Hand-over note after the visit to the university robotics team.

They need a small robot soccer player for the small-size league. They build, tune and repair the robots themselves and fit their own play software, so everything must come apart on a bench. They want 6 robots a year. Cost matters moderately: a middle-priced product.

**League rules**
- Fits a 180 mm upright cylinder, with everything that moves fully out.
- Under 150 mm high, antenna excepted.
- Seen from above, covers no more than 20% of the ball (43 mm, 46 g).
- Shows a 50 mm team disc in the middle of its top and four more 50 mm discs, all changeable between matches.

**Play**
- Moves in any direction without turning first. 3 m/s forwards, 3 m/s² in any direction, on indoor carpet.
- At most 2.5 kg.
- Flat shot of 8 m/s.
- Chips the ball over a 150 mm high opponent half a metre ahead.
- Ready for full-strength shots again within 10 s.
- Keeps the ball while backing away at 1 m/s.
- 27 minutes of play per charge. Their chargers serve 9.6 V nickel-metal-hydride strings.
- Takes orders from their 869 MHz transmitter.

**Knocks**
- 1,300 N from behind, low down, from shots and collisions.
- 100 N pushed against the front.

**Handling**
- Students lift it while it is live. Apart from the open mouth, no finger may reach anything that strikes, nor anything above 60 V.
- Stored charge falls below 60 V within 30 s of switching off.
- Batteries change without tools.

**Our side**
We are a small precision workshop with milling, turning, sheet cutting and bending. Outside suppliers do printing, moulding, casting, gear cutting, heat treatment, finishing and circuit boards. Motors, bearings and fasteners come from catalogues.

# The design

The 180 mm cylinder decides most of this robot. Drives, two ways of striking the ball, a battery and the electronics all have to share it, and the front must leave most of the ball in view.

**Wheels first**

Moving any way without turning means wheels with free rollers round their rims. Three wheels are cheaper than four, so I size both at 2.5 kg and 3 m/s², which is 7.5 N. With three wheels only two push forwards, at 30° to the travel: 7.5 / (2 × cos 30°) = 4.3 N each on 8.2 N of weight, a friction demand of 0.53. Four wheels, with axles 30° ahead of the side axis and 38° behind it, need 7.5 / 3.31 = 2.3 N on 6.1 N, or 0.37. Three also puts a drive on the rear centreline, where the kicker's tail must run. Four it is. Sideways they need 7.5 / 2.23 = 3.4 N each. The worst way is a slant about 56° off straight ahead, where two of the wheels carry both shares: 7.5 × √(1/3.31² + 1/2.23²) = 4.1 N, a friction demand of 0.66. Three wheels would ask 0.61 at their worst; I accept that for the stronger forward drive.

The wheel is 64 mm across, so 4.1 N asks 0.13 N m. I choose coreless 22 mm motors with 14:1 planetary gearheads and encoders. I rate them at 0.056 N m lasting and 0.4 N m at stall, so a one-second sprint is a short overload. At 950 rpm the rim runs at 3.2 m/s, and the front wheels allow 3.2 / cos 30° = 3.7 m/s forwards. The gearhead's own bearings carry the wheel, whose roller plane is only 10 mm beyond the gearhead's face.

Each wheel has 30 rollers. Between contacts it drops 32 × (1 − cos 6°) = 0.18 mm; with 15 rollers that would be 0.70 mm, and the robot would rattle. The rollers are turned aluminium with standard 6 × 2.5 O-rings as tyres, 720 of each a year. All 30 run on one 1.4 mm spring-wire ring, laid in a groove of a slotted disc and shut in by a slotted cover. Thirty separate axles would need thirty seats. The price is a plain bearing that is open to carpet fluff.

**Two strikers between four motors**

A flat shot wants a long push, and a chip wants a short hard one. I give each its own solenoid. Side by side, two coils of about 21 mm need over 42 mm, but at axle height the rear motors leave only 21 mm between their inner corners. Stacked at 18 and 40 mm above the floor, the coils form a figure of eight whose waist passes the motors.

Feeding a coil straight from the battery fails: 9.6² / 0.92 Ω is 100 W, all of it heat, while a kick needs several hundred watts for about 5 ms. So a step-up converter charges 3,000 µF to 237 V, which is ½ × 0.003 × 237² = 84 J.

The kicker's steel core pushes an aluminium rod and a 52 mm wide plate through 20 mm. I estimate a mean pull of 135 N, so 2.7 J. Shared by 70 g of moving parts and the 46 g ball, that gives √(2 × 2.7 / 0.116) = 6.8 m/s; allowing for spring and friction I expect 6.5. The plate's ends are swept back 10° so that they stay inside the cylinder even when a missed kick overruns the stroke.

A kick that misses the ball has to stop somewhere. A polyurethane ring takes it, with about 2.2 kN by estimate, against a 7075 wall. That force acts 11 mm above the base, a moment of 24 N m. A short foot would put it all into the plate's thin front. I run two rails, 61.5 mm long, back between the wheels, and even if the rearmost pair of screws took the whole moment, it would see only 0.4 kN.

The chip plunger moves 6 mm and pulls a cross pin between two levers. These swing a 45° shovel about a pivot 21 mm below the pin. The shovel's edge rests 3 mm above the carpet, and the kicking plate passes over the blade. Plate and shovel share that space, so the controller fires only one at a time.

**Holding the ball**

A silicone roller, behind the ball and above its centre, spins it back towards the robot. Its waist, 13.5 mm at the middle, centres the ball. The motor's 2,700 rpm goes through 30 and 23 teeth to 3,520 rpm, or 2.5 m/s at the waist, well over the 1 m/s of backing away. The lasting torque of 0.012 N m becomes 0.0092 N m at the roller, or 1.4 N on a ball that weighs 0.45 N. The gears run dry, so I pair acetal with aluminium. The roller sits in flanged ball bearings in two rigid cheeks. A sprung frame would soften incoming passes, but it needs travel that this mouth doesn't have.

**Frame and making**

At six a year nothing earns large tooling. Base, deck and board carrier are laser-cut 6061 plates of 3, 2 and 2 mm. The four milled motor brackets and the two coil blocks stand between base and deck and turn them into a 50 mm deep box. Of the aluminium parts, those that strike the ball, the blocks that stop them, the rear shield, the dribbler's gear and gear hub, and the wheels apart from their rollers are 7075. Cradles, guard and cable collars are printed in nylon powder, which gives snap fingers and thin hoods without a mould. The soft roller sleeve does get a small mould, because its waist can't be turned cleanly in rubber of 30 Shore A.

**Power, leads and covers**

Eight nickel-metal-hydride cells of 2 Ah stand in four packs of two, one on each side and two at the rear. In series they make the 9.6 V that the team's chargers serve, through a socket on the deck. A 2.5 mm 7075 shield stands behind the rear packs and the kicker's tail. For 1,300 N at 16 mm above the middle of the base, over a 52.5 mm span, the bending moment is 14.5 N m. A 53 mm wide section sees 262 MPa, about half of yield, and bends 0.6 mm; the cells are 2 mm away.

Battery leads run above the deck, clear of the kicker, through a 20 A fuse and a 25 A switch. Drive motor and encoder leads rise through collared windows, and coil leads through grommets. No lead crosses a moving joint. The high-voltage board sits under a screwed nylon guard, with an insulating floor below it. The control board is on top, under the roof, with an 88 mm wire antenna, close to a quarter wave at 869 MHz once its soldered foot is taken off. The colour cards lie loose in pockets under a mask held by four screws.

With a straight front edge the deck would leave 24.5 mm behind the cross bar, and a finger could reach down to the chip levers on both sides of the dribbler's drive. So the deck runs forward there in two wings, which leave 7 mm beside the motor, 2 mm beside the gears and 4.5 mm behind the bar. A finger could still slip in under a wing, between cheek and wheel. A 2 mm screen of 6061, held by two screws, therefore stands outside each cheek and leaves 7.5 mm to the motor bracket.

**Building and mending it**

The solenoid unit goes together on the bench and is screwed to the base from below. Shovel, cheeks and dribbler follow, then cradles and drives, deck, boards, wheels, packs and roof. A wheel comes off with one round nut. Once unplugged, the side packs slide out after a strap is opened, and the rear ones after one thumb screw.

**Against the brief**

- 180 mm cylinder: met on nominal sizes only. The cross bar's corners lie at √(42² + 79.5²) = 89.9 mm, so 179.8 mm across. The kicking plate reaches 89.5 mm with its ring squeezed. That leaves 0.1 mm at each corner of the bar, which tolerances can use up, so the front corners of bar and cheeks must be bevelled before release, and every finished robot has to be gauged.
- Height: met, 137.4 mm over the roof screws against 150 mm.
- Ball cover: met with the ball resting against the roller, where 7.6 mm of 42.7 mm is 18% of its width and 12% of its area, against 20%. By width, a ball pressed 0.9 mm further into the soft rubber would reach the limit. The team has to confirm that area counts; if width does, the bar must move back.
- Discs: met, five of 50 mm.
- Mass: met by estimate. The nominal figure is 1.8 kg, but my sum of the pieces comes nearer 2.07 kg, against 2.5 kg. To be weighed.
- 3 m/s: not shown under load. 950 rpm would give 3.7 m/s, and 3 m/s needs 775 rpm; the drive's speed at its running torque has to be worked out before release.
- 3 m/s²: to be tested. The torque is there from rest, but the worst slant asks a grip of 0.66.
- Flat shot of 8 m/s: missed, at about 6.5 m/s. It would take ½ × 0.116 × 8² = 3.7 J, a mean of 186 N over this stroke, or about 135 × (8 / 6.5)² = 204 N with spring and friction. Before release the kick coil and its core must be redesigned for that pull in the room the chip coil leaves, with a charge to match, and the stop ring and its wall worked out anew for the harder missed kick, as the plate has only 0.5 mm left to the cylinder. The model doesn't have this yet: its kick coil, core, stop ring and wall are those of the 6.5 m/s shot.
- Chip: to be tested. At an estimated 5 m/s and a launch as low as 30°, the ball's centre has risen 0.22 m after half a metre.
- Recharge within 10 s: estimated at 8 s, to be tested, and worked out anew for the stronger kick's charge.
- Backing at 1 m/s: roller speed suffices; grip is to be tested. Hard passes will bounce off the rigid frame.
- 27 minutes: not shown. 19.2 Wh at an assumed 40 W is 29 minutes, with little in hand. The draw in play must be measured; above 42.7 W the packs need larger cells.
- Radio: antenna length suits 869 MHz; range to be tested.
- Their own software: open. The control board has no socket for loading it yet, and needs one.
- Rear hit: met, as worked above.
- Front push: met. 100 N at mid-bar gives 81 MPa in 6061, which yields at about 275 MPa.
- Fingers: met. The base is closed under the kicker's collar, its openings near other striking parts are 8 mm slots, and the charge is under the guard. Round the deck's wings and the screens, no gap to the chip levers is wider than 7.5 mm.
- Discharge: designed for under 60 V in 20 s, to be tested.
- Batteries without tools: met.
- Cost: not costed. The coreless drives and 120 rollers will lead it. Parts and hours have to be added up before release, to see whether the price stays in the middle.

design.py (build123d, millimetres) builds the pieces and their assembly, and ends with product, the parts list, where each made piece names the folder of its shop programs. Its other words: bodies: what moves as one, the first standing still; joins: how the copies of a body hold; joints: a tree, each at 0 in the pose drawn; stops: copies that meet at the end of a range; loops: pins that close a linkage; couples: gears, screws, belts and cables; rolls: how it runs on the floor; springs: their two ends; cables: drawn only; order: each copy with the way it comes from, and how far; show: about six seconds of the product at work; along: threaded on before the wire is fixed; yearly: how many are made in a year; spec: the ratings, loads, sizes and flows of such a product; drives: what moves each axis; tools: tool points with their payload. Part 1 of 3:

FILE: design.py
"""Small-size league soccer robot: four omni wheels, kicker, chip shovel and dribbler. The mouth faces -y."""
from math import acos, asin, atan2, cos, degrees, hypot, pi, radians, sin, sqrt, tan

from build123d import *


# ---------------------------------------------------------------- storeys
BASE_Z, BASE_T, BASE_R = 4, 3, 87
BASE_TOP = BASE_Z + BASE_T
DRIVE_STOREY, LOWER_POST, UPPER_POST, BOARD_POST = 50, 45, 25, 5
DECK_Z, DECK_T, DECK_R, DECK_FRONT = BASE_TOP + DRIVE_STOREY, 2, 85, -49
WING_FRONT, WINGS = -69, (-36.5, 30)  # beside the dribbler's gears and motor, the deck runs forward over the chip levers
DECK_TOP = DECK_Z + DECK_T
CARRIER_Z, CARRIER_T = DECK_TOP + LOWER_POST, 2
CARRIER_TOP = CARRIER_Z + CARRIER_T
ROOF_Z, ROOF_T, MASK_T = CARRIER_TOP + UPPER_POST, 2, 2
ROOF_TOP = ROOF_Z + ROOF_T
MARKER_D, MARKER_T, MARKER_RIM = 50, 0.5, 3
CARD_D, CARD_SEAT = MARKER_D + 2, MARKER_D + 2.4  # the cards lie loose under the mask, to be changed for team and number
CARD_DEPTHS = (1.2, 0.6, 0.6, 0.6, 0.6)  # the team's card reaches under its neighbours
FRONT_MARKER, REAR_MARKER = (36, -40), (41, 31)
CARD_PEG, CARD_PEG_D, CARD_PEG_L = (52, -30.5), 3, 6  # a bright peg stands flush in each front card
FRONT_UPPER_POST, REAR_UPPER_POST, REAR_LOWER_POST = (55, -61), (28.5, 56.5), (63, 25)
FRONT_LOWER_POST = (42, -45)
EAR_R, WINDOW_R = 4.5, 6
SAFE_SLOT = 8  # no finger passes it: the base is shut under the kicker's collar, and only slotted near what else the kick moves
COIL_WINDOWS = [(0, 9.5, SAFE_SLOT, 42), (12, 9, SAFE_SLOT, 30), (-12, 9, SAFE_SLOT, 30)]  # x, y, width, length
TAIL_WINDOWS = [(6, 59, SAFE_SLOT, 38), (-6, 59, SAFE_SLOT, 38)]
MOTOR_WINDOW_R, MOTOR_WINDOW, CRADLE_WINDOW = 45, (18, 22), (14, 22)  # under each motor, with a bar across the front two; under each side pack
REAR_PACK_WINDOWS = [(22, 57.5, 16, 14), (-22, 57.5, 16, 14)]
DECK_WINDOWS = [(0, 8, 66, 36), (0, -29.5, 52, 21), (0, 43, 50, 8)]  # the guard's floor covers them
CARRIER_WINDOWS = [(0, -7, 78, 78), (0, 46, 44, 20), (52, -5, 16, 58), (-52, -5, 16, 58)]
TERMINAL_WINDOW = (13, 15)  # in the roof plate, under a card: it leaves the battery terminal 1.7 mm of room
ANTENNA_AT, ANTENNA_D, ANTENNA_BEND_R = (-29, -34), 1.5, 12
ANTENNA_HOLE = 5  # under the marker, so that the roof lifts off over the bends
ANTENNA_RUNS, ANTENNA_BENDS = (21, 37, 22), (21, 17)  # a quarter wave at 869 MHz

# ---------------------------------------------------------------- wheels
FRONT_ANGLE, REAR_ANGLE = 30, 38
WHEEL_ANGLES = (-FRONT_ANGLE, 180 + FRONT_ANGLE, 180 - REAR_ANGLE, REAR_ANGLE)
WHEEL_D, WHEEL_R = 64, 79  # WHEEL_R: from the robot's centre to the rollers' plane
AXLE_Z = WHEEL_D / 2
ROLLERS, TYRE_BORE, TYRE_CORD = 30, 6, 2.5
ROLLER_D, ROLLER_W, ROLLER_BORE = 7.6, 3, 1.6
TYRE_SEAT = TYRE_BORE + 0.4  # the tyre is stretched 7%
RING_R, RING_WIRE, RING_ARC = WHEEL_D / 2 - TYRE_BORE / 2 - TYRE_CORD, 1.4, 358
GROOVE_W, GROOVE_DEPTH = 1.5, 1.45
DISC_D, DISC_T, COVER_T = 58, 3, 2
SLOT_W, SLOT_END_R = 3.4, 22.1
WHEEL_SCREWS, WHEEL_SCREW_R = 6, 18
DISC_EYE_R, DISC_EYE_D = 14, 9  # they lighten the disc behind its cover
HUB_D, HUB_T, SPIGOT_D, SPIGOT_L, SPIGOT_PITCH = 18, 4.7, 8, 9.5, 0.75
SEAT_D, SEAT_L, COVER_BORE, DRIVE_PIN_R = 9, DISC_T - 0.2, SPIGOT_D + 0.1, 6.5
NUT_D, NUT_T, NUT_HOLE_R = 20, 4, 7  # the nut is set with thread lock, and the drive pin takes the torque
DISC_AT = WHEEL_R + RING_WIRE / 2 - DISC_T
HUB_AT = DISC_AT - HUB_T

# ---------------------------------------------------------------- wheel drives
MOTOR_D, MOTOR_L, ENCODER_D, ENCODER_L = 22, 24.2, 17, 1.4
GEARHEAD_D, GEARHEAD_L, GEARHEAD_AT = 20, 23.5, 69
PILOT_D, PILOT_L, FACE_SCREW_R = 8, 1.5, 7.5
SHAFT_D, SHAFT_L, FLAT_DEPTH = 4, 14, 0.5
BRACKET_W, BRACKET_T, BRACKET_AT, BRACKET_SCREW_X = 25, 6, 57, 9
BOSS_D, BOSS_WALL, GEARHEAD_SEAT = 24, 2.5, GEARHEAD_D + 0.2
BRACKET_EYES, BRACKET_EYE = ((0, 18.3), (0, -18.3)), (12, 9)
BRACKET_L = GEARHEAD_AT + BOSS_WALL - BRACKET_AT

# ---------------------------------------------------------------- kicker and chip solenoid
KICK_Z, CHIP_Z, KICK_STROKE, CHIP_STROKE = 18, 40, 20, 6
COIL_Y, COIL_L, COIL_D, COIL_FLANGE_T = -11.5, 42, 21, 2.5
BOBBIN_BORE, BOBBIN_WALL, BOBBIN_D, BOBBIN_SPIGOT = 11.2, 1.5, 14.4, 3
BOBBIN_TUBE = BOBBIN_BORE + 2 * BOBBIN_WALL
WIRE_D, COIL_LAYERS, WRAP_T = 0.67, 5, 0.3  # 0.6 wire over its grade 2 enamel, 55 turns a layer
LEAD_GROOVE_D, LEAD_GROOVE_Z, WRAP_HOLE = 2, COIL_L - COIL_FLANGE_T, 3.6  # the start lead passes the layers in a groove of the rear flange
CUT_OUT_AT, CUT_OUT_SIZE = (-9, 2, (KICK_Z + CHIP_Z) / 2), (5, 20, 7.5)
BLOCK_T, BLOCK_W, BLOCK_TOP_W, BLOCK_SCREW_X = 6, 24, 12, 9
BLOCK_SEAT, PASS_D = 4.5, 11.6
BLOCK_FRONT, BLOCK_REAR = COIL_Y - BLOCK_T, COIL_Y + COIL_L + BLOCK_T
ROD_D, STUD_D, STUD_L, RELIEF_D, RELIEF_W = 11, 6, 8, 4.5, 1.5  # the studs are tightened to 4 N m, with thread lock
ROD_NECK_D, ROD_FLATS, ROD_FLAT_L, CORE_KEY, CORE_KEY_DEPTH = 8, 9, 8, 8, 5  # for a 9 mm spanner and an 8 mm hexagon key
COLLAR_D, COLLAR_T, BUFFER_D, BUFFER_T = 21, 2.5, 18, 2.5
STOP_BORE, STOP_L = 12, 9  # 850 N/mm: a kick that misses the ball squeezes the stop ring 2.6 mm, with 2.2 kN
CORE_Y, CORE_L, HEAD_D, HEAD_T = 14, 63, 15, 2.5
SPRING_D, SPRING_WIRE = 13.6, 1
KICK_SPRING_L, KICK_SPRING_FREE = CORE_Y + CORE_L - HEAD_T - BLOCK_REAR, 42
KICKER_Y, KICKER_W, KICKER_H, KICKER_T = -65, 52, 11, 7
KICKER_FLAT, KICKER_SWEEP = 30, 10  # the face's ends fall back, to stay inside the 180 mm circle with the stop ring squeezed
KICKER_BOSS, KICKER_BOSS_D = 6, 10.5
KICKER_HOLES, KICKER_HOLE_PITCH = 6, 7.5
ROD_Y = KICKER_Y + KICKER_T + KICKER_BOSS
COLLAR_Y = BLOCK_FRONT - BUFFER_T - COLLAR_T
GUIDE_REAR, GUIDE_T, GUIDE_W, GUIDE_H = COLLAR_Y - KICK_STROKE - STOP_L, 5, 51, 23
RAIL_W, RAIL_L, RAIL_H, RAIL_SCREWS = 6, 61.5, 10, (4, 35.5, 57.5)  # they carry the stop's moment back between the wheels
GUIDE_PIN_X, GUIDE_PIN_L, GUIDE_PIN_SEAT = 15, 40, 4.5
PLUNGER_Y, PLUNGER_L, EYE_HEAD_D, EYE_HEAD_L, EYE_W, EYE_H = -52.5, 64.5, 14, 14.5, 6.2, 10.6
CHIP_SPRING_L, CHIP_SPRING_FREE = BLOCK_FRONT - PLUNGER_Y - EYE_HEAD_L, 24
CHIP_STOP_D, CHIP_STOP_BORE, CHIP_STOP_L = 21, 14.5, CHIP_SPRING_L - CHIP_STROKE  # 410 N/mm: a chip that misses squeezes it 3 mm, with 1.2 kN
POLE_GAP, POLE_FLANGE, VENT_D = 4.5, 1.5, 2.5  # with the ring squeezed, the plunger stays 1.5 mm off the pole, and the levers as far off the motors
POLE_Y = PLUNGER_Y + PLUNGER_L + CHIP_STROKE + POLE_GAP
POLE_L = COIL_Y + COIL_L + BLOCK_SEAT - POLE_Y

# ---------------------------------------------------------------- mouth
# The golf ball, 42.7 mm, lies in the roller's waist 6.9 mm from the kicker plate and 3.1 mm from the shovel.
CHEEK_X, CHEEK_T, CHEEK_TOE, CHEEK_REAR, CHEEK_SCREW_Y = 36, 6, -78, -44, (-60, -49)
SCREEN_T, SCREEN_SCREWS = 2, [(-60.5, 33.5), (-53.5, 26.5)]  # outside each cheek, it keeps fingers off the chip lever
BAR_Y, BAR_Z, BAR_W, BAR_H = -79.5, 53, 6, 4
PRONG_Y, MOUTH_X, MOUTH_Y = -65.5, 32.5, -59
BEAM, BEAM_BORE, LEG_X, LEG_L = (-74.5, 21.5), 3.9, 1.25, 1.5
SHOVEL_EDGE, SHOVEL_ANGLE, SHOVEL_W, SHOVEL_T = (-77, 3), 45, 63, 7
BLADE_L, EDGE_LAND, ARM_W, ARM_L = 10, 0.5, 4.5, 33.5
ARM_DOWELS, ARM_SCREW, ARM_DOWEL_D, ARM_DOWEL_L = (15, 30), 22.5, 3, 8  # the dowels take the chip, the screw only clamps
PIVOT, CROSS_PIN, LEVER_T = (-48, 21), (-47, 42), 4
PIVOT_D, CROSS_PIN_D, CROSS_PIN_L = 3, 6, 76
CLIP_BORE, CLIP_D, CLIP_T, CLIP_GAP = 5, 11, 0.7, 4.1  # DIN 6799 5: an E-clip outside each lever keeps the cross pin in
CLIP_X, CLIP_GROOVE_W = SHOVEL_W / 2 + LEVER_T + 0.2, CLIP_T + 0.05
DRIBBLER, DRIBBLER_D, DRIBBLER_L = (-71, 38.5), 16, 49
WAIST_D, WAIST_R, SLEEVE_BORE = 13.5, 22, 4.5  # the waist centres the ball; the bore is stretched over the shaft
BEARING_BORE, BEARING_D, BEARING_W, BEARING_FLANGE, BEARING_FLANGE_D, BEARING_RACE = 4, 9, 4, 1, 10.3, 5.6  # F684ZZ
BEARING_SEAT, JOURNAL_D = BEARING_D + 0.01, BEARING_BORE + 0.005  # H7 and k5: the roller comes out by hand, with its bearings
CHEEK_DOWEL_Y, CHEEK_DOWEL_DEPTH = -54.5, 8  # to free a cheek, its dowel is driven on up into it
SPINDLE_D, SPINDLE_HALF, JOURNAL_L = 5, CHEEK_X - BEARING_FLANGE - 0.1, 4.4
MODULE, MOTOR_TEETH, ROLLER_TEETH, BACKLASH, GEAR_PLAY, GEAR_LINE = 0.7, 30, 23, 0.08, 0.1, 57.5
GEAR_X, GEAR_W, GEAR_HUB_D, GEAR_HUB_L, GEAR_SCREW_L = -34.5, 4, 13, 5.5, 5
GEAR_BORE, GEAR_GRIP = 10, 0.05  # the motor's acetal gear is pressed on the knurled seat of a metal hub
GEAR_SEAT_D = GEAR_BORE + GEAR_GRIP
SET_SCREW_Z = GEAR_W + GEAR_HUB_L / 2  # both set screws run in metal, with thread lock, and bear on flats
SPIN_X, SPIN_HEAD_D, SPIN_HEAD_L, SPIN_MOTOR_D, SPIN_MOTOR_L = -20, 16, 18, 19, 25  # the dribbler's gearmotor
SPIN_SEAT, SPIN_PILOT_D, SPIN_SCREW_R, SPIN_SHAFT_D, SPIN_SHAFT_L = SPIN_HEAD_D + 0.2, 7, 6, 3, 13
HOLDER_T, HOLDER_WALL, HOLDER_R, HOLDER_SCREW_Y = 6, 2, 10, -45
HOLDER_EYE_D, HOLDER_EYE_ANGLE = 2, 150  # a small hole in its brow
HOLDER_X = SPIN_X - HOLDER_WALL + HOLDER_T / 2

# ---------------------------------------------------------------- battery, boards, switch
CELL_D, PACK_H = 23, 36  # 4/5 sub-C cells, with tabs and sleeve
SOCKET_X, CAP_SIZE = CELL_D / 2, (14, 12, 8)  # a pack's socket is potted in a cap, under a window of the deck
XT30_SIZE, XT30_KEY, XT30_PITCH = (10.2, 5.2, 6), 1.3, 5  # the mating faces of an XT30 plug
HOOD_SIZE, HOOD_PLAY = (12, 7, 20), 0.5  # the plug's hood stands 15 mm above the deck, with a finger's room at each flank
SIDE_ANGLE, SIDE_PACK_R, REAR_PACK = (REAR_ANGLE - FRONT_ANGLE) / 2, 42, (21, 46)
SCREW_SINK = 0.5  # the cradles' screws lie so far under the pack
CRADLE_FLOOR, CRADLE_H, CRADLE_WALL, CRADLE_PLAY, CRADLE_BARB = 3.5, 8.5, 1.8, 0.2, 0.8
REAR_CRADLE_H, REAR_CRADLE_ARC = 7.5, 60  # it stays under the kicker's tail, and clear of the coil block
SPINE_W, LIP_L, FINGER_ROOT, TONGUE_W, RAMP, RAMP_TIP = 9, 6, 16, 16, (27, 33.5), 0.4
STRAP_Z, STRAP_W, STRAP_T, BELT_LOOP_W = 28.5, 10, 1.2, 5  # over the cradle's underside
TAB_Z, TAB_W, TAB_L, TAB_T = 14, 12, 11, 0.4
SHIELD_Y, SHIELD_T, SHIELD_W, SHIELD_TOP_W, SHIELD_SHOULDER = 82.5, 2.5, 53, 32, 43  # it stands 2 mm off the rear cells and bears on base and deck
SHIELD_TAB_W, SHIELD_PLAY, SHIELD_WEB, SHIELD_SCREW_Z = 15, 0.5, 3, 52  # its tab drops into a slot of the base, and a thumb screw holds its top
YOKE_H, YOKE_FLARE, YOKE_BOSS, YOKE_SCREW_Y = 7, 0.9, (9, 8, 10), 69.5
INSERT_D, INSERT_L, THUMB_D, THUMB_T, THUMB_L = 4, 4, 12, 2.5, 6  # DIN 653 M3
BOARD_T, BOARD_R = 1.6, 3
CONTROL_Y, CONTROL_SIZE, CONTROL_HOLES = -7, (98, 100), (88, 90)
KICKBOARD_Y, KICKBOARD_SIZE, KICKBOARD_HOLES = 2, (73, 92), (62, 84)
CONTROL_Z, KICKBOARD_Z = CARRIER_TOP + BOARD_POST, DECK_TOP + BOARD_POST
PLUG_PITCH, POWER_PITCH, TERMINAL_PITCH = 2.5, 3.96, 5.08  # JST XH, JST VH, screw terminal
BEAM_PITCH, BEAM_PLUG_H = 2, 6  # JST PH: the ball beam's plug and the encoders' don't fit each other's sockets
FRONT_ROW, TERMINAL_AT = [(-21.25 + 13.6 * k, -45.5) for k in range(5)], (-34, -43.5)  # on the control board: four encoders, ball beam, battery
ENCODER_PLUGS, PLUG_H, TERMINAL_MOUTH = (3, 1, 0, 2), 7, (5.3, 4.5)  # each wheel's place in that row; a socket's height; a terminal's mouth, ahead and up
MOTOR_ROWS, MOTOR_PLUG_X, LINK_PLUG, SPIN_PLUG = (3, 27), 34, (44.5, -21.5), (44.5, -35.5)
CAPACITOR_X, CAPACITOR_Y, CAPACITOR_D, CAPACITOR_H = 17.9, 6, 35, 37  # on the kicker board
COIL_TERMINAL, COIL_LEADS, COIL_LEAD_HOLE, KICKBOARD_PLUG, CUT_OUT_PLUG = (18, 30), (30.5, 30), 6, (14, -41.5), (-13, -41.5)
GUARD_WALL, GUARD_PLAY, GUARD_GAP, GUARD_H = 1, 0.5, 2.5, 36  # the hood over the 237 V board; air enters under its skirt
GUARD_DOME_H = BOARD_POST + BOARD_T + CAPACITOR_H + 2  # room for the capacitors' vents
FLOOR_SIZE, FLOOR_T, FLOOR_HOLE = (77, 95), 0.8, 7  # it shuts the hood from below, 1.8 mm under the capacitors' 4 mm pins
GUARD_FOOT_X, GUARD_FOOT_YS, GUARD_SLOT = 42.5, (-22, 28), (4, 27)
GUARD_VENTS, GUARD_VENT_Y, GUARD_VENT_Z, GUARD_VENT_PITCH, GUARD_VENT = 5, -27, 20, 6, (2.5, 22)  # the charge lamp shows through the last
LUG_W, LUG_T = 7, 2  # of what is screwed to the deck
SWITCH_AT, SWITCH_EAR_R, SWITCH_BUSH, SWITCH_NUT_T = (0, 68), 10, 12, 2.5  # it hangs from the carrier, far from the kicker
SWITCH_BODY, SWITCH_TAG_X, SWITCH_TAG = (28, 15, 16), 9, (0.8, 6.3, 6)
FUSE_AT, FUSE_BODY, CHARGE_BODY, FUSE_LUG = (42.5, 56.5), (16, 10, 14), (16, 10, 9), 11.5  # fuse holder; the charge socket is its mirror image
SIDE_WINDOW_R, SIDE_WINDOW, COLLAR_WALL, COLLAR_SCREW_R = 56.5, (30, 26), 1.2, 80.5  # a side pack's plug and two drives' plugs pass here
PLUG_WINDOW, COIL_GROMMET_D, GROMMET_LIP = (10, 15), 9, 1.5

PITCH = {2: 0.4, 2.5: 0.45, 3: 0.5, 6: 1}
CLEAR = {2: 2.4, 2.5: 2.9, 3: 3.4}
SUNK_HEAD = 2.24  # ISO 10642: head over thread diameter
LEAD_IN, SMALL_LEAD_IN = 0.5, 0.3
CENTRE_DEPTH = 2.5  # a lathe centre of 60 degrees
PRESS = 0.02  # a dowel's hole is reamed so much under
UP, DOWN, RIGHT, LEFT, BACK, FRONT = (0, 0, 1), (0, 0, -1), (1, 0, 0), (-1, 0, 0), (0, 1, 0), (0, -1, 0)
ON_BASE = (Align.CENTER, Align.CENTER, Align.MIN)


# ================================================================ sketching aids
def polar(r, angle, across=0):
    """The point r along a direction and `across` to its left."""
    a = radians(angle)
    return (r * cos(a) - across * sin(a), r * sin(a) + across * cos(a))


def both(*points):
    """Each point and its mirror image in x."""
    return [(side * x, y) for x, y in points for side in (1, -1)]


def about(origin, points):
    """Points measured from another origin."""
    return [(p[0] - origin[0], p[1] - origin[1], *p[2:]) for p in points]


def corners(size, y=0):
    return both((size[0] / 2, y - size[1] / 2), (size[0] / 2, y + size[1] / 2))


def wrapped(circles):
    """The face inside a band laid anticlockwise round circles (x, y, r); a negative r is a hollow, 0 a sharp corner."""
    runs = []
    for (x0, y0, r0), (x1, y1, r1) in zip(circles, circles[1:] + circles[:1]):
        way = atan2(y1 - y0, x1 - x0) + asin((r0 - r1) / hypot(x1 - x0, y1 - y0))
        out = Vector(sin(way), -cos(way))
        runs.append((Vector(x0, y0) + out * r0, Vector(x1, y1) + out * r1))
    with BuildSketch() as face:
        with BuildLine():
            for (a, b), (c, _) in zip(runs, runs[1:] + runs[:1]):
                Line(a, b)
                if (c - b).length > 1e-6:
                    TangentArc(b, c, tangent=b - a)
        make_face()
    return face.sketch


def symmetric(right_half):
    """Circles of the right half, from front to rear, and those of the left half back again."""
    return right_half + [(-x, y, r) for x, y, r in reversed(right_half) if x]


def symmetric_points(right_half):
    return right_half + [(-x, y) for x, y in reversed(right_half)]


def turned(profile):
    """Revolves the points (r, z) about the z axis."""
    with BuildSketch(Plane.XZ) as section:
        Polygon(*profile)
    revolve(section.sketch, Axis.Z)


def tapped(at, along, size, depth):
    pitch = PITCH[size]
    return {"at": at, "along": along, "d": size - pitch, "depth": depth + 3 * pitch, "tap": size, "tap_depth": depth}


def drilled(at, along, d, depth):
    return {"at": at, "along": along, "d": d, "depth": depth}


def sunk(at, along, size, depth):
    return drilled(at, along, CLEAR[size], depth) | {"countersink": SUNK_HEAD * size}


def reamed(at, along, d, depth):
    return drilled(at, along, round(d - 0.2, 1), depth) | {"ream": d}


def cut_holes(holes):
    """Sinks a table of holes into the part."""
    for hole in holes:
        with Locations(Plane(hole["at"], z_dir=hole["along"])):
            Cylinder(hole.get("ream", hole["d"]) / 2, hole["depth"], align=ON_BASE, mode=Mode.SUBTRACT)
            if "tap" in hole:
                Cylinder(hole["tap"] / 2, hole["tap_depth"], align=ON_BASE, mode=Mode.SUBTRACT)
            if "countersink" in hole:
                Cone(hole["countersink"] / 2, 0, hole["countersink"] / 2, align=ON_BASE, mode=Mode.SUBTRACT)


def lead_in(d, size, along, *mouths):
    """Chamfers the mouths of bores."""
    with Locations(*(Plane(at, z_dir=along) for at in mouths)):
        Cone(d / 2 + size, d / 2, size, align=ON_BASE, mode=Mode.SUBTRACT)


def windows(table):
    """Cuts rounded windows (x, y, width, length) out of a plate's sketch."""
    for x, y, width, length in table:
        with Locations((x, y)):
            RectangleRounded(width, length, min(WINDOW_R, min(width, length) / 2 - 1), mode=Mode.SUBTRACT)


# ================================================================ hole patterns that plates share
SPIN_AT = tuple(a + b for a, b in zip(DRIBBLER, polar(MODULE * (MOTOR_TEETH + ROLLER_TEETH) / 2 + GEAR_PLAY, GEAR_LINE)))
BRACKET_POINTS = [polar(BRACKET_AT + BRACKET_T / 2, a, side * BRACKET_SCREW_X) for a in WHEEL_ANGLES for side in (-1, 1)]
LOWER_POSTS = both(FRONT_LOWER_POST, REAR_LOWER_POST)
UPPER_POSTS = both(FRONT_UPPER_POST, REAR_UPPER_POST)
BLOCK_YS = (BLOCK_FRONT + BLOCK_T / 2, BLOCK_REAR - BLOCK_T / 2)
GUIDE_POINTS = both(*(((GUIDE_W - RAIL_W) / 2, y) for y in RAIL_SCREWS))
BLOCK_POINTS = both(*((BLOCK_SCREW_X, y) for y in BLOCK_YS)) + about((0, -GUIDE_REAR), GUIDE_POINTS)
CHEEK_POINTS = both(*((CHEEK_X + CHEEK_T / 2, y) for y in CHEEK_SCREW_Y))
CHEEK_DOWELS = both((CHEEK_X + CHEEK_T / 2, CHEEK_DOWEL_Y))
BASE_POINTS = BLOCK_POINTS + CHEEK_POINTS + BRACKET_POINTS
SOLENOID_DECK_POINTS, HOLDER_POINT = [(0, y) for y in BLOCK_YS], (HOLDER_X, HOLDER_SCREW_Y)
DECK_POINTS = BRACKET_POINTS + SOLENOID_DECK_POINTS + [HOLDER_POINT]
SIDE_ANGLES, COIL_GROMMETS = (SIDE_ANGLE, 180 - SIDE_ANGLE), about((0, -KICKBOARD_Y), both(COIL_LEADS))
GUARD_POINTS = both(*((GUARD_FOOT_X, y) for y in GUARD_FOOT_YS))
LUG_POINTS = GUARD_POINTS + both(polar(COLLAR_SCREW_R, SIDE_ANGLE), (FUSE_AT[0], FUSE_AT[1] + FUSE_LUG))
PACKS = [(*polar(SIDE_PACK_R, a), a) for a in SIDE_ANGLES] + [(x, y, 90) for x, y in both(REAR_PACK)]
CRADLE_POINTS = [(x + polar(r, a)[0], y + polar(r, a)[1]) for x, y, a in PACKS for r in (0, CELL_D)]
REAR_SOCKET_Y = REAR_PACK[1] + SOCKET_X
REAR_SOCKETS, YOKE_POINTS = both((REAR_PACK[0], REAR_SOCKET_Y)), [(0, REAR_SOCKET_Y), (0, YOKE_SCREW_Y)]
SHIELD_SLOT = (SHIELD_TAB_W + 2 * SHIELD_PLAY, SHIELD_T + SHIELD_PLAY)
CONTROL_POINTS, KICKBOARD_POINTS = corners(CONTROL_HOLES, CONTROL_Y), corners(KICKBOARD_HOLES, KICKBOARD_Y)
MARKERS = [(0, 0)] + both(FRONT_MARKER, REAR_MARKER)
ROLLER_ANGLES = [(k + 0.5) * 360 / ROLLERS for k in range(ROLLERS)]
WHEEL_SCREW_POINTS = [polar(WHEEL_SCREW_R, k * 360 / WHEEL_SCREWS) for k in range(WHEEL_SCREWS)]
DISC_EYES = [polar(DISC_EYE_R, (k + 0.5) * 360 / WHEEL_SCREWS) for k in range(WHEEL_SCREWS)]
FACE_POINTS = [polar(FACE_SCREW_R, 45 + 90 * k) for k in range(4)]
BAR_XS = (CHEEK_X + CHEEK_T / 2, -CHEEK_X - CHEEK_T / 2, HOLDER_X)


# ================================================================ plates
def wheel_bays(start, half_width, radius):
    """Cuts the four wheels' bays out of a plate's sketch."""
    for angle in WHEEL_ANGLES:
        with Locations(polar(start + 25, angle)):
            RectangleRounded(50, 2 * half_width, radius, rotation=angle, mode=Mode.SUBTRACT)


def sharp_corners(face):
    edges = face.outer_wire().order_edges()
    return [b @ 0 for a, b in zip(edges, edges[1:] + edges[:1]) if (a % 1).dot(b % 0) < 0.99]


def round_corners(sketch, radius):
    points = sharp_corners(sketch.face())
    fillet(sketch.vertices().filter_by(lambda v: any((Vector(v) - p).length < 1e-3 for p in points)), radius)


def shield_seat():
    """Cuts the flat that the battery shield bears on."""
    with Locations((0, SHIELD_Y)):
        Rectangle(2 * BASE_R, 30, align=(Align.CENTER, Align.MIN), mode=Mode.SUBTRACT)


def base_outline():
    bay, half_width, radius = BRACKET_AT + BRACKET_T + 2, 31, 14
    with BuildSketch() as plate:
        Circle(BASE_R)
        wheel_bays(bay, half_width, radius)
        with Locations((0, PRONG_Y)):
            Rectangle(2 * BASE_R, 30, align=(Align.CENTER, Align.MAX), mode=Mode.SUBTRACT)
        with Locations((0, MOUTH_Y)):
            Rectangle(2 * MOUTH_X, 30, align=(Align.CENTER, Align.MAX), mode=Mode.SUBTRACT)
        with Locations(*both(polar(bay + radius, -FRONT_ANGLE, radius - half_width))):  # the front bays run on to the prongs
            Rectangle(2 * radius, 30, align=(Align.CENTER, Align.MAX), mode=Mode.SUBTRACT)
        shield_seat()
        with Locations((0, SHIELD_Y)):
            Rectangle(SHIELD_SLOT[0] + 2 * SHIELD_WEB, SHIELD_SLOT[1] + SHIELD_WEB, align=(Align.CENTER, Align.MIN))
        round_corners(plate, 1.5)
        with Locations((0, SHIELD_Y)):
            RectangleRounded(*SHIELD_SLOT, SHIELD_PLAY, align=(Align.CENTER, Align.MIN), mode=Mode.SUBTRACT)
        windows(COIL_WINDOWS + TAIL_WINDOWS + REAR_PACK_WINDOWS)
        for angle in WHEEL_ANGLES[:2]:
            with Locations(*(polar(MOTOR_WINDOW_R, angle, side * (MOTOR_WINDOW[1] - SAFE_SLOT) / 2) for side in (1, -1))):
                SlotOverall(MOTOR_WINDOW[0], SAFE_SLOT, rotation=angle, mode=Mode.SUBTRACT)
        for angle in WHEEL_ANGLES[2:]:
            with Locations(polar(MOTOR_WINDOW_R, angle)):
                RectangleRounded(*MOTOR_WINDOW, WINDOW_R, rotation=angle, mode=Mode.SUBTRACT)
        for angle in SIDE_ANGLES:
            with Locations(polar(SIDE_PACK_R + CELL_D / 2, angle)):
                RectangleRounded(*CRADLE_WINDOW, WINDOW_R, rotation=angle, mode=Mode.SUBTRACT)
    return plate.sketch


BASE_HOLES = ([sunk((*p, 0), UP, 3, BASE_T + 1) for p in BASE_POINTS] + [tapped((*p, BASE_T), DOWN, 3, BASE_T + 1) for p in CRADLE_POINTS]
              + [reamed((*p, 0), UP, 2 - PRESS, BASE_T + 1.5) for p in CHEEK_DOWELS])


def make_base_plate():
    with BuildPart() as part:
        extrude(base_outline(), BASE_T)
        cut_holes(BASE_HOLES)
    return part.part


def deck_outline():
    with BuildSketch() as plate:
        Circle(DECK_R)
        wheel_bays(71, 23, 6)
        shield_seat()
        with Locations((WINGS[0], DECK_FRONT)):
            Rectangle(WINGS[1] - WINGS[0], 50, align=(Align.MIN, Align.MAX), mode=Mode.SUBTRACT)
        with Locations((0, WING_FRONT)):
            Rectangle(2 * DECK_R, 50, align=(Align.CENTER, Align.MAX), mode=Mode.SUBTRACT)
        round_corners(plate, 2)
        with Locations(*DECK_POINTS, *LOWER_POSTS, *KICKBOARD_POINTS):
            Circle(CLEAR[3] / 2, mode=Mode.SUBTRACT)
        with Locations(*COIL_GROMMETS):
            Circle(COIL_GROMMET_D / 2, mode=Mode.SUBTRACT)
        with Locations(*REAR_SOCKETS):
            RectangleRounded(*PLUG_WINDOW, 2, mode=Mode.SUBTRACT)
        for angle in SIDE_ANGLES:
            with Locations(polar(SIDE_WINDOW_R, angle)):
                RectangleRounded(*SIDE_WINDOW, WINDOW_R, rotation=angle, mode=Mode.SUBTRACT)
        windows(DECK_WINDOWS)
    return plate.sketch


DECK_HOLES = [tapped((*p, DECK_T), DOWN, 3, DECK_T + 1) for p in LUG_POINTS + YOKE_POINTS]


def make_deck():
    with BuildPart() as part:
        extrude(deck_outline(), DECK_T)
        cut_holes(DECK_HOLES)
    return part.part


def make_board_carrier():
    outline = wrapped(symmetric([(0, -113, -60), (*FRONT_UPPER_POST, EAR_R), (57, -35, 10), (*REAR_LOWER_POST, EAR_R), (*REAR_UPPER_POST, EAR_R), (*SWITCH_AT, SWITCH_EAR_R)]))
    with BuildPart() as part:
        with BuildSketch():
            add(outline)
            with Locations(*LOWER_POSTS, *UPPER_POSTS, *CONTROL_POINTS):
                Circle(CLEAR[3] / 2, mode=Mode.SUBTRACT)
            with Locations(SWITCH_AT):
                Circle(SWITCH_BUSH / 2 + 0.15, mode=Mode.SUBTRACT)
            windows(CARRIER_WINDOWS)
        extrude(amount=CARRIER_T)
    return part.part


def roof_outline(notch):
    rim = MARKER_D / 2 + MARKER_RIM
    return wrapped(symmetric([notch, (*FRONT_MARKER, rim), (*FRONT_UPPER_POST, EAR_R), (*FRONT_MARKER, rim), (*REAR_MARKER, rim), (*REAR_UPPER_POST, EAR_R), (0, 13, 50)]))


def roof_sheet():
    outline = roof_outline((0, -104, -40))
    with BuildSketch() as plate:
        add(outline)
        with Locations(*UPPER_POSTS):
            Circle(CLEAR[3] / 2, mode=Mode.SUBTRACT)
        with Locations(ANTENNA_AT):
            Circle(ANTENNA_HOLE / 2, mode=Mode.SUBTRACT)
        with Locations(*both(CARD_PEG)):
            Circle(CARD_PEG_D / 2 + 0.1, mode=Mode.SUBTRACT)
        with Locations((TERMINAL_AT[0], TERMINAL_AT[1] + CONTROL_Y)):
            RectangleRounded(*TERMINAL_WINDOW, 1.5, mode=Mode.SUBTRACT)
    return plate.sketch


def make_roof_plate():
    with BuildPart() as part:
        extrude(roof_sheet(), ROOF_T)
        cut_holes([drilled((*p, ROOF_T), DOWN, CARD_SEAT, depth) for p, depth in zip(MARKERS, CARD_DEPTHS)])
    return part.part


def make_marker_mask():
    outline = roof_outline((0, -59, -5))
    with BuildPart() as part:
        with BuildSketch():
            add(outline)
            with Locations(*UPPER_POSTS):
                Circle(CLEAR[3] / 2, mode=Mode.SUBTRACT)
            with Locations(*MARKERS):
                Circle(MARKER_D / 2, mode=Mode.SUBTRACT)
        extrude(amount=MASK_T)
    return part.part


def card(centre=(0, 0), holes=()):
    """holes: (x, y, diameter) on the roof."""
    with BuildPart() as part:
        Cylinder(CARD_D / 2, MARKER_T, align=ON_BASE)
        cut_holes([drilled((x, y, 0), UP, d, MARKER_T) for x, y, d in about(centre, holes)])
    return part.part


def make_marker():
    return card()


def make_pegged_marker():
    return card(MARKERS[1], [(*CARD_PEG, CARD_PEG_D + 0.5)])


def make_pierced_marker():
    return card(MARKERS[2], [(*both(CARD_PEG)[1], CARD_PEG_D + 0.5), (*ANTENNA_AT, 2 * ANTENNA_D)])


def make_antenna():
    with BuildPart() as part:
        with BuildLine(Plane.XZ) as path:
            last = Line((0, 0), (0, ANTENNA_RUNS[0]))
            for angle, run in zip(ANTENNA_BENDS, ANTENNA_RUNS[1:]):
                bend = JernArc(last @ 1, last % 1, ANTENNA_BEND_R, -angle)
                last = Line(bend @ 1, bend @ 1 + (bend % 1) * run)
        with BuildSketch():
            Circle(ANTENNA_D / 2)
        sweep(path=path.line)
    return part.part


def bare_board(size, holes, more=()):
    with BuildPart() as part:
        with BuildSketch():
            RectangleRounded(*size, BOARD_R)
            with Locations(*corners(holes)):
                Circle(1.6, mode=Mode.SUBTRACT)
            for x, y, d in more:
                with Locations((x, y)):
                    Circle(d / 2, mode=Mode.SUBTRACT)
        extrude(amount=BOARD_T)
    return part.part


def make_control_board():
    return bare_board(CONTROL_SIZE, CONTROL_HOLES, about((0, CONTROL_Y), [(*ANTENNA_AT, ANTENNA_D + 0.2)]))


def make_kicker_board():
    return bare_board(KICKBOARD_SIZE, KICKBOARD_HOLES, [(*p, COIL_LEAD_HOLE) for p in both(COIL_LEADS)])


def make_guard():
    width, length = (size + 2 * GUARD_PLAY for size in KICKBOARD_SIZE)
    with BuildPart() as part:
        for wall, mode in ((GUARD_WALL, Mode.ADD), (0, Mode.SUBTRACT)):
            for y, span, top in ((KICKBOARD_Y, length, GUARD_H), (KICKBOARD_Y + CAPACITOR_Y, CAPACITOR_D + 2, GUARD_DOME_H)):
                with BuildSketch(Plane.XY.offset(GUARD_GAP)), Locations((0, y)):
                    RectangleRounded(width + 2 * wall, span + 2 * wall, BOARD_R + GUARD_PLAY + wall)
                extrude(amount=top + wall - GUARD_GAP, mode=mode)
        with BuildSketch(), Locations(*GUARD_POINTS):  # feet
            RectangleRounded(2 * GUARD_FOOT_X - width, 2 * LUG_W, 1)
            Circle(CLEAR[3] / 2, mode=Mode.SUBTRACT)
        extrude(amount=GUARD_GAP + LUG_T)
        cut_holes([drilled((*p, LUG_T), UP, LUG_W, GUARD_GAP) for p in GUARD_POINTS])
        with Locations((0, KICKBOARD_Y)):  # they reach over the floor's edges
            Box(*(size + 2 * CRADLE_PLAY for size in FLOOR_SIZE), FLOOR_T + CRADLE_PLAY, align=ON_BASE, mode=Mode.SUBTRACT)
        with BuildSketch(Plane.YZ), Locations((GUARD_VENT_Y, GUARD_VENT_Z)), GridLocations(GUARD_VENT_PITCH, 0, GUARD_VENTS, 1):
            SlotOverall(GUARD_VENT[1], GUARD_VENT[0], rotation=90)
        extrude(amount=width, both=True, mode=Mode.SUBTRACT)
        with BuildSketch(Plane.XZ), Locations((KICKBOARD_PLUG[0], 0), (CUT_OUT_PLUG[0], 0)):  # it is lowered over the two plugged leads
            SlotOverall(2 * GUARD_SLOT[1], GUARD_SLOT[0], rotation=90)
        extrude(amount=length, mode=Mode.SUBTRACT)
    return part.part


def make_guard_floor():  # it lies on the deck, round the board's standoffs, the grommets and three screw heads
    with BuildPart() as part:
        with BuildSketch():
            with Locations((0, KICKBOARD_Y)):
                RectangleRounded(*FLOOR_SIZE, BOARD_R)
            with Locations(*KICKBOARD_POINTS, *SOLENOID_DECK_POINTS, HOLDER_POINT):
                Circle(FLOOR_HOLE / 2, mode=Mode.SUBTRACT)
            with Locations(*COIL_GROMMETS):
                Circle(COIL_GROMMET_D / 2 + GROMMET_LIP + CRADLE_PLAY, mode=Mode.SUBTRACT)
        extrude(amount=FLOOR_T)
    return part.part


def make_window_collar():  # it keeps the leads off the edge of a side window
    screw_x = COLLAR_SCREW_R - SIDE_WINDOW_R
    with BuildPart() as part:
        with BuildSketch():
            RectangleRounded(*(size + 2 * COLLAR_WALL for size in SIDE_WINDOW), WINDOW_R + COLLAR_WALL)
            SlotCenterPoint((screw_x / 2, 0), (screw_x, 0), LUG_W)
        extrude(amount=LUG_T)
        with BuildSketch():
            RectangleRounded(*(size - 2 * CRADLE_PLAY for size in SIDE_WINDOW), WINDOW_R - CRADLE_PLAY)
        extrude(amount=-DECK_T - 1)
        with BuildSketch():
            RectangleRounded(*(size - 2 * (CRADLE_PLAY + COLLAR_WALL) for size in SIDE_WINDOW), WINDOW_R - CRADLE_PLAY - COLLAR_WALL)
            with Locations((screw_x, 0)):
                Circle(CLEAR[3] / 2)
        extrude(amount=2 * DECK_T, both=True, mode=Mode.SUBTRACT)
    return part.part


def strap_outline(margin):
    """The face inside a band that lies so far off a pack and its cradle's spine."""
    r, back = CELL_D / 2 + margin, -CELL_D / 2 - CRADLE_PLAY - CRADLE_WALL
    return wrapped([(CELL_D, 0, r), (0, 0, r), (back, SPINE_W / 2, margin), (back, -SPINE_W / 2, margin), (0, 0, r)])


def tray(height, arc):
    """The floor and wall that a pack snaps into, along -x; the wall's inner end runs through so many degrees."""
    inside = CELL_D / 2 + CRADLE_PLAY
    outside, barb, tip = inside + CRADLE_WALL, CELL_D / 2 - CRADLE_BARB, CELL_D + 7.5
    with BuildPart() as part:
        with BuildSketch():  # the wall ends in two spring fingers
            Polygon((0, inside), (CELL_D + 2, inside), (CELL_D + 4.3, barb), (tip, outside - 0.9), (tip, outside), (0, outside))
            mirror(about=Plane.XZ)
            with BuildLine():
                CenterArc((0, 0), inside + CRADLE_WALL / 2, 180 - arc / 2, arc)
            trace(line_width=CRADLE_WALL)
        extrude(amount=height)
        with BuildSketch():
            Circle(inside)
            Rectangle(FINGER_ROOT, 2 * inside, align=(Align.MIN, Align.CENTER))
            SlotCenterPoint((RAMP[1] / 2, 0), (RAMP[1] - TONGUE_W / 2, 0), TONGUE_W)
        extrude(amount=CRADLE_FLOOR)
        with BuildSketch(Plane.XZ):  # the floor's nose leads the pack up from the base
            Polygon((RAMP[0], CRADLE_FLOOR), (RAMP[1], RAMP_TIP), (RAMP[1], CRADLE_FLOOR))
        extrude(amount=TONGUE_W / 2, both=True, mode=Mode.SUBTRACT)
    return part.part


CRADLE_HOLES = [hole for x in (0, CELL_D) for hole in (drilled((x, 0, CRADLE_FLOOR), DOWN, SUNK_HEAD * 3, SCREW_SINK), sunk((x, 0, CRADLE_FLOOR - SCREW_SINK), DOWN, 3, CRADLE_FLOOR))]


def make_battery_cradle():
    inside, headroom = CELL_D / 2 + CRADLE_PLAY, CRADLE_FLOOR + PACK_H + 2 * CRADLE_PLAY
    outside, slit = inside + CRADLE_WALL, STRAP_T + 2 * CRADLE_PLAY
    with BuildPart() as part:
        add(tray(CRADLE_H, 180))
        with BuildSketch():  # the spine carries a lip that holds the pack down
            Circle(outside)
            with Locations((LIP_L - inside, 0)):
                Rectangle(CELL_D, SPINE_W, align=(Align.MAX, Align.CENTER), mode=Mode.INTERSECT)
        extrude(amount=headroom + CRADLE_WALL)
        with BuildSketch(Plane.XZ), Locations((-outside, STRAP_Z + STRAP_W / 2)):  # a belt loop keeps the strap
            Rectangle(2 * (slit + STRAP_T), STRAP_W + 2 * (CRADLE_PLAY + CRADLE_WALL))
            Rectangle(slit, STRAP_W + 2 * CRADLE_PLAY, align=(Align.MAX, Align.CENTER), mode=Mode.SUBTRACT)
        extrude(amount=BELT_LOOP_W / 2, both=True)
        with Locations((0, 0, CRADLE_FLOOR)):
            Cylinder(inside, headroom - CRADLE_FLOOR, align=ON_BASE, mode=Mode.SUBTRACT)
        cut_holes(CRADLE_HOLES)
    return part.part


def make_rear_cradle():
    with BuildPart() as part:
        add(tray(REAR_CRADLE_H, REAR_CRADLE_ARC))
        cut_holes(CRADLE_HOLES)
    return part.part


def make_battery_yoke():  # under the deck, it holds the rear packs down and upright by their caps, and takes the shield's screw
    y, x = (size / 2 + CRADLE_PLAY for size in CAP_SIZE[:2])
    with BuildPart() as part:
        with BuildSketch(), Locations(*REAR_SOCKETS):
            RectangleRounded(2 * (x + CRADLE_WALL), 2 * (y + CRADLE_WALL), 0.5)
        extrude(amount=-YOKE_H)
        with BuildSketch():
            with Locations((0, REAR_SOCKET_Y)):
                Rectangle(2 * REAR_PACK[0], YOKE_BOSS[0])
                Rectangle(YOKE_BOSS[0], SHIELD_Y - REAR_SOCKET_Y, align=(Align.CENTER, Align.MIN))
            with Locations(*YOKE_POINTS):
                Circle(CLEAR[3] / 2, mode=Mode.SUBTRACT)
        extrude(amount=-LUG_T)
        with Locations((0, SHIELD_Y)):
            Box(*YOKE_BOSS, align=(Align.CENTER, Align.MAX, Align.MAX))
        with BuildSketch(Plane.XY.offset(-LUG_T)), Locations(*REAR_SOCKETS):  # the caps slide in from behind
            Polygon(*symmetric_points([(x, -y), (x, y - 1), (x + YOKE_FLARE, y + CRADLE_WALL)]))
        extrude(amount=-YOKE_H, mode=Mode.SUBTRACT)
        with BuildSketch(), Locations(*REAR_SOCKETS):
            RectangleRounded(*(size + 2 * HOOD_PLAY for size in HOOD_SIZE[:2]), 1, rotation=90)
        extrude(amount=-LUG_T, mode=Mode.SUBTRACT)
        cut_holes([drilled((0, SHIELD_Y, SHIELD_SCREW_Z - DECK_Z), FRONT, INSERT_D, INSERT_L + 1.5)])
    return part.part


def make_battery_shield():  # it takes shots and collisions from behind, and covers the kicker's tail; lies flat
    tab, foot, half = SHIELD_TAB_W / 2, SHIELD_SLOT[0] / 2 + SHIELD_WEB + 2, SHIELD_W / 2
    with BuildPart() as part:
        with BuildSketch():
            add(wrapped(symmetric([(tab - 1, 1, 1), (tab + 0.5, BASE_T - 0.5, -0.5), (foot - 0.5, BASE_T - 0.5, -0.5), (foot + 1, 1, 1), (half - 1, 1, 1),
                                   (half - 3, SHIELD_SHOULDER - 1, 3), (SHIELD_TOP_W / 2 - 1, DECK_TOP - BASE_Z - 3, 3)])))
            with Locations((0, SHIELD_SCREW_Z - BASE_Z)):
                Circle(CLEAR[3] / 2, mode=Mode.SUBTRACT)
        extrude(amount=SHIELD_T)
    return part.part


# ================================================================ wheel and drive, along z
BRACKET_END_HOLES = [tapped((side * BRACKET_SCREW_X, z - AXLE_Z, BRACKET_T / 2), way, 3, 7) for z, way in ((BASE_TOP, BACK), (DECK_Z, FRONT)) for side in (1, -1)]


def make_motor_bracket():
    with BuildPart() as part:
        with BuildSketch():
            with Locations((0, (BASE_TOP + DECK_Z) / 2 - AXLE_Z)):
                Rectangle(BRACKET_W, DECK_Z - BASE_TOP)
        extrude(amount=BRACKET_T)
        Cylinder(BOSS_D / 2, BRACKET_L, align=ON_BASE)
        Cylinder(GEARHEAD_SEAT / 2, BRACKET_L - BOSS_WALL, align=ON_BASE, mode=Mode.SUBTRACT)
        lead_in(GEARHEAD_SEAT, LEAD_IN, UP, (0, 0, 0))
        Hole(PILOT_D / 2)
        with BuildSketch(), Locations(*BRACKET_EYES):
            SlotOverall(*BRACKET_EYE)
        extrude(amount=BRACKET_T, mode=Mode.SUBTRACT)
        cut_holes([sunk((*p, BRACKET_L), DOWN, 2.5, BOSS_WALL) for p in FACE_POINTS] + BRACKET_END_HOLES)
    return part.part


def slotted_disc(bore):
    with BuildSketch() as disc:
        Circle(DISC_D / 2)
        with PolarLocations(SLOT_END_R + 5, ROLLERS, ROLLER_ANGLES[0]):
            SlotCenterToCenter(10, SLOT_W, mode=Mode.SUBTRACT)
        Circle(bore / 2, mode=Mode.SUBTRACT)
    return disc.sketch


DISC_HOLES = [tapped((*p, DISC_T), DOWN, 3, DISC_T + 1) for p in WHEEL_SCREW_POINTS]


def make_wheel_disc():
    with BuildPart() as part:
        extrude(slotted_disc(SEAT_D), DISC_T)
        with BuildSketch(Plane.XY.offset(DISC_T)):  # the axle ring's groove
            Circle(RING_R + GROOVE_W / 2)
            Circle(RING_R - GROOVE_W / 2, mode=Mode.SUBTRACT)
        extrude(amount=-GROOVE_DEPTH, mode=Mode.SUBTRACT)
        with Locations((DRIVE_PIN_R, 0)):
            Hole(1.05)
        with Locations(*DISC_EYES):
            Hole(DISC_EYE_D / 2)
        cut_holes(DISC_HOLES)
    return part.part


def make_wheel_cover():
    with BuildPart() as part:
        extrude(slotted_disc(COVER_BORE), COVER_T)
        with Locations(*WHEEL_SCREW_POINTS):
            Hole(1.6)
    return part.part


def make_roller():
    with BuildPart() as part:
        Cylinder(ROLLER_D / 2, ROLLER_W)
        Torus((TYRE_SEAT + TYRE_CORD) / 2, TYRE_CORD / 2, mode=Mode.SUBTRACT)
        Hole(ROLLER_BORE / 2)
    return part.part


def make_axle_ring():  # its ends meet under a tooth
    with BuildPart() as part:
        with BuildSketch(Plane.XZ):
            with Locations((RING_R, 0)):
                Circle(RING_WIRE / 2)
        revolve(axis=Axis.Z, revolution_arc=RING_ARC)
    return part.part


HUB_HOLES = [tapped((0, HUB_D / 2, HUB_T / 2), FRONT, 3, (HUB_D - SHAFT_D) / 2 + 1.2) | {"depth": HUB_D / 2 + 0.4}, reamed((DRIVE_PIN_R, 0, HUB_T), DOWN, 2 - PRESS, HUB_T + 1.5)]


def make_hub():
    seat, step, spigot, top = SEAT_D / 2 - 0.015, HUB_T + SEAT_L, SPIGOT_D / 2, HUB_T + SPIGOT_L
    with BuildPart() as part:
        turned([(0, 0), (HUB_D / 2 - 0.3, 0), (HUB_D / 2, 0.3), (HUB_D / 2, HUB_T), (seat, HUB_T), (seat, step - LEAD_IN), (spigot, step),
                (spigot, top - LEAD_IN), (spigot - LEAD_IN, top), (0, top)])
        Hole(SHAFT_D / 2)
        lead_in(SHAFT_D, SMALL_LEAD_IN, UP, (0, 0, 0))
        cut_holes(HUB_HOLES)
    return part.part


NUT_HOLES = [drilled((*polar(NUT_HOLE_R, a), NUT_T), DOWN, 2.5, NUT_T + 1) for a in (60, 240)]  # for a pin spanner

def make_hub_nut():
    with BuildPart() as part:
        Cylinder(NUT_D / 2, NUT_T, align=ON_BASE)
        chamfer(part.edges().sort_by(Axis.Z)[-1], 0.5)
        Hole(SPIGOT_D / 2)
        cut_holes(NUT_HOLES)
    return part.part


# ================================================================ solenoids
def coil_block_outline():
    half = BLOCK_W / 2
    return wrapped(symmetric([(half, 0, 0), (half - 6, CHIP_Z - BASE_TOP + 4, 6), (BLOCK_TOP_W / 2, DECK_Z - BASE_TOP, 0)]))


COIL_SEATS = [(0, z - BASE_TOP) for z in (KICK_Z, CHIP_Z)]
BLOCK_HOLES = [tapped((x, 0, BLOCK_T / 2), BACK, 3, 6.2) for x in (BLOCK_SCREW_X, -BLOCK_SCREW_X)] + [tapped((0, DECK_Z - BASE_TOP, BLOCK_T / 2), FRONT, 3, 7) | {"depth": 8}]


def make_coil_block():
    with BuildPart() as part:
        extrude(coil_block_outline(), BLOCK_T)
        with Locations(Plane.XY.offset(BLOCK_T)), Locations(*COIL_SEATS):
            CounterBoreHole(PASS_D / 2, BOBBIN_D / 2, BLOCK_SEAT)
        lead_in(BOBBIN_D, SMALL_LEAD_IN, DOWN, *((*p, BLOCK_T) for p in COIL_SEATS))
        cut_holes(BLOCK_HOLES)
    return part.part


LEAD_GROOVE = drilled((COIL_D / 2, 0, LEAD_GROOVE_Z), LEFT, LEAD_GROOVE_D, (COIL_D - BOBBIN_TUBE) / 2 - 0.1)


def make_bobbin():
    with BuildPart() as part:
        with Locations((0, 0, -BOBBIN_SPIGOT)):
            Cylinder(BOBBIN_D / 2 - 0.04, COIL_L + 2 * BOBBIN_SPIGOT, align=ON_BASE)
        chamfer(part.edges().filter_by(GeomType.CIRCLE), 0.3)
        Cylinder(COIL_D / 2, COIL_L, align=ON_BASE)
        with BuildSketch(Plane.XY.offset(COIL_FLANGE_T)):  # the winding's space
            Circle(COIL_D / 2)
            Circle(BOBBIN_TUBE / 2, mode=Mode.SUBTRACT)
        extrude(amount=COIL_L - 2 * COIL_FLANGE_T, mode=Mode.SUBTRACT)
        cut_holes([LEAD_GROOVE])
        Hole(BOBBIN_BORE / 2)
        lead_in(BOBBIN_BORE, SMALL_LEAD_IN, UP, (0, 0, -BOBBIN_SPIGOT))
        lead_in(BOBBIN_BORE, SMALL_LEAD_IN, DOWN, (0, 0, COIL_L + BOBBIN_SPIGOT))
    return part.part


ROD_FLAT_Z = COLLAR_Y - ROD_Y - ROD_FLAT_L / 2 - 1


def make_kick_rod():
    stud, relief, length, collar = STUD_D / 2, RELIEF_D / 2, CORE_Y - ROD_Y, COLLAR_Y - ROD_Y

    def end(r):
        return [(0, -STUD_L), (stud - 0.7, -STUD_L), (stud, 0.7 - STUD_L), (stud, -RELIEF_W), (relief, -RELIEF_W), (relief, 0), (r - 0.3, 0), (r, 0.3)]

    with BuildPart() as part:
        turned(end(ROD_D / 2) + [(ROD_D / 2, collar), (COLLAR_D / 2, collar), (COLLAR_D / 2, collar + COLLAR_T), (ROD_NECK_D / 2, collar + COLLAR_T)]
               + [(x, length - z) for x, z in reversed(end(ROD_NECK_D / 2))])
        with Locations(*((side * ROD_D / 2, 0, ROD_FLAT_Z) for side in (1, -1))):
            Box(ROD_D - ROD_FLATS, ROD_D, ROD_FLAT_L, mode=Mode.SUBTRACT)
    return part.part


CORE_HOLE, CORE_TAIL = tapped((0, 0, 0), UP, STUD_D, STUD_L + 2), drilled((0, 0, CORE_L), DOWN, CORE_KEY, 24)  # the tail never enters the coil


def make_kick_core():
    r, head = ROD_D / 2, HEAD_D / 2
    with BuildPart() as part:
        turned([(0, 0), (r - 0.4, 0), (r, 0.4), (r, CORE_L - HEAD_T), (head, CORE_L - HEAD_T), (head, CORE_L - 0.4), (head - 0.4, CORE_L), (0, CORE_L)])
        cut_holes([CORE_HOLE, CORE_TAIL])
        socket(CORE_L, CORE_KEY + 0.1, CORE_KEY_DEPTH)
    return part.part


def kicker_outline():
    with BuildSketch() as face:
        RectangleRounded(KICKER_W, KICKER_H, 1)
    return face.sketch


KICKER_PLATE_HOLES = (
    [tapped((0, 0, KICKER_T + KICKER_BOSS), DOWN, STUD_D, STUD_L + 1.5) | {"depth": STUD_L + 3}]
    + [reamed((x, 0, KICKER_T), DOWN, 3 - PRESS, GUIDE_PIN_SEAT + 0.5) for x in (GUIDE_PIN_X, -GUIDE_PIN_X)]
    + [drilled(((k - (KICKER_HOLES - 1) / 2) * KICKER_HOLE_PITCH, 3, 0), UP, 2.5, 2.5) for k in range(KICKER_HOLES)])


def make_kicker_plate():
    """Lies on its face."""
    with BuildPart() as part:
        extrude(kicker_outline(), KICKER_T)
        Cylinder(KICKER_BOSS_D / 2, KICKER_T + KICKER_BOSS, align=ON_BASE)
        with BuildSketch(Plane.XZ):
            Polygon((KICKER_FLAT / 2, 0), (KICKER_W / 2, 0), (KICKER_W / 2, (KICKER_W - KICKER_FLAT) / 2 * tan(radians(KICKER_SWEEP))))
            mirror(about=Plane.YZ)
        extrude(amount=KICKER_H, both=True, mode=Mode.SUBTRACT)
        cut_holes(KICKER_PLATE_HOLES)
    return part.part


def guide_outline():
    half, gap = GUIDE_W / 2, GUIDE_W / 2 - RAIL_W
    return wrapped(symmetric([(half, -GUIDE_T, 0), (half - 1, RAIL_L - 1, 1), (gap + 1, RAIL_L - 1, 1), (gap - 3.2, 3.2, -3.2)]))


GUIDE_HOLES = ([tapped((*p, 0), UP, 3, 6.2) for p in GUIDE_POINTS] + [drilled((0, -GUIDE_T, KICK_Z - BASE_TOP), BACK, PASS_D, GUIDE_T + 1)]
               + [drilled((x, -GUIDE_T, KICK_Z - BASE_TOP), BACK, 3.4, GUIDE_T + 1) | {"countersink": 3.4 + 2 * SMALL_LEAD_IN} for x in (GUIDE_PIN_X, -GUIDE_PIN_X)])


def make_guide_block():  # a wall that stops the kick, on two long rails
    with BuildPart() as part:
        extrude(guide_outline(), RAIL_H)
        Box(GUIDE_W, GUIDE_T, GUIDE_H, align=(Align.CENTER, Align.MAX, Align.MIN))
        cut_holes(GUIDE_HOLES)
    return part.part


def make_chip_plunger():  # its flange meets the stop ring
    r, head, flange, neck = ROD_D / 2, EYE_HEAD_D / 2, CHIP_STOP_D / 2, EYE_HEAD_L - COLLAR_T
    with BuildPart() as part:
        turned([(0, 0), (head - 0.5, 0), (head, 0.5), (head, neck), (flange, neck), (flange, EYE_HEAD_L), (r, EYE_HEAD_L), (r, PLUNGER_L - 0.4), (r - 0.4, PLUNGER_L),
                (CENTRE_DEPTH * tan(radians(30)), PLUNGER_L), (0, PLUNGER_L - CENTRE_DEPTH)])
        with BuildSketch(Plane.YZ), Locations((0, CROSS_PIN[0] - PLUNGER_Y)):  # the cross pin's eye
            SlotOverall(EYE_H, EYE_W)
        extrude(amount=head, both=True, mode=Mode.SUBTRACT)
    return part.part


def make_chip_pole():
    r, flange = ROD_D / 2, BOBBIN_D / 2 - 0.1
    with BuildPart() as part:
        turned([(0, 0), (r - 0.3, 0), (r, 0.3), (r, POLE_L - POLE_FLANGE), (flange, POLE_L - POLE_FLANGE), (flange, POLE_L), (0, POLE_L)])
        Hole(VENT_D / 2)
    return part.part


def ring(outside, bore, length):
    with BuildPart() as part:
        Cylinder(outside / 2, length, align=ON_BASE)
        Hole(bore / 2)
    return part.part


def make_buffer():
    return ring(BUFFER_D, PASS_D, BUFFER_T)


def make_stop_ring():
    return ring(COLLAR_D, STOP_BORE, STOP_L)


def make_chip_stop_ring():  # it stands round the spring, outside the coil
    return ring(CHIP_STOP_D, CHIP_STOP_BORE, CHIP_STOP_L)


def make_kick_spring():
    return ring(SPRING_D, SPRING_D - 2 * SPRING_WIRE, KICK_SPRING_L)
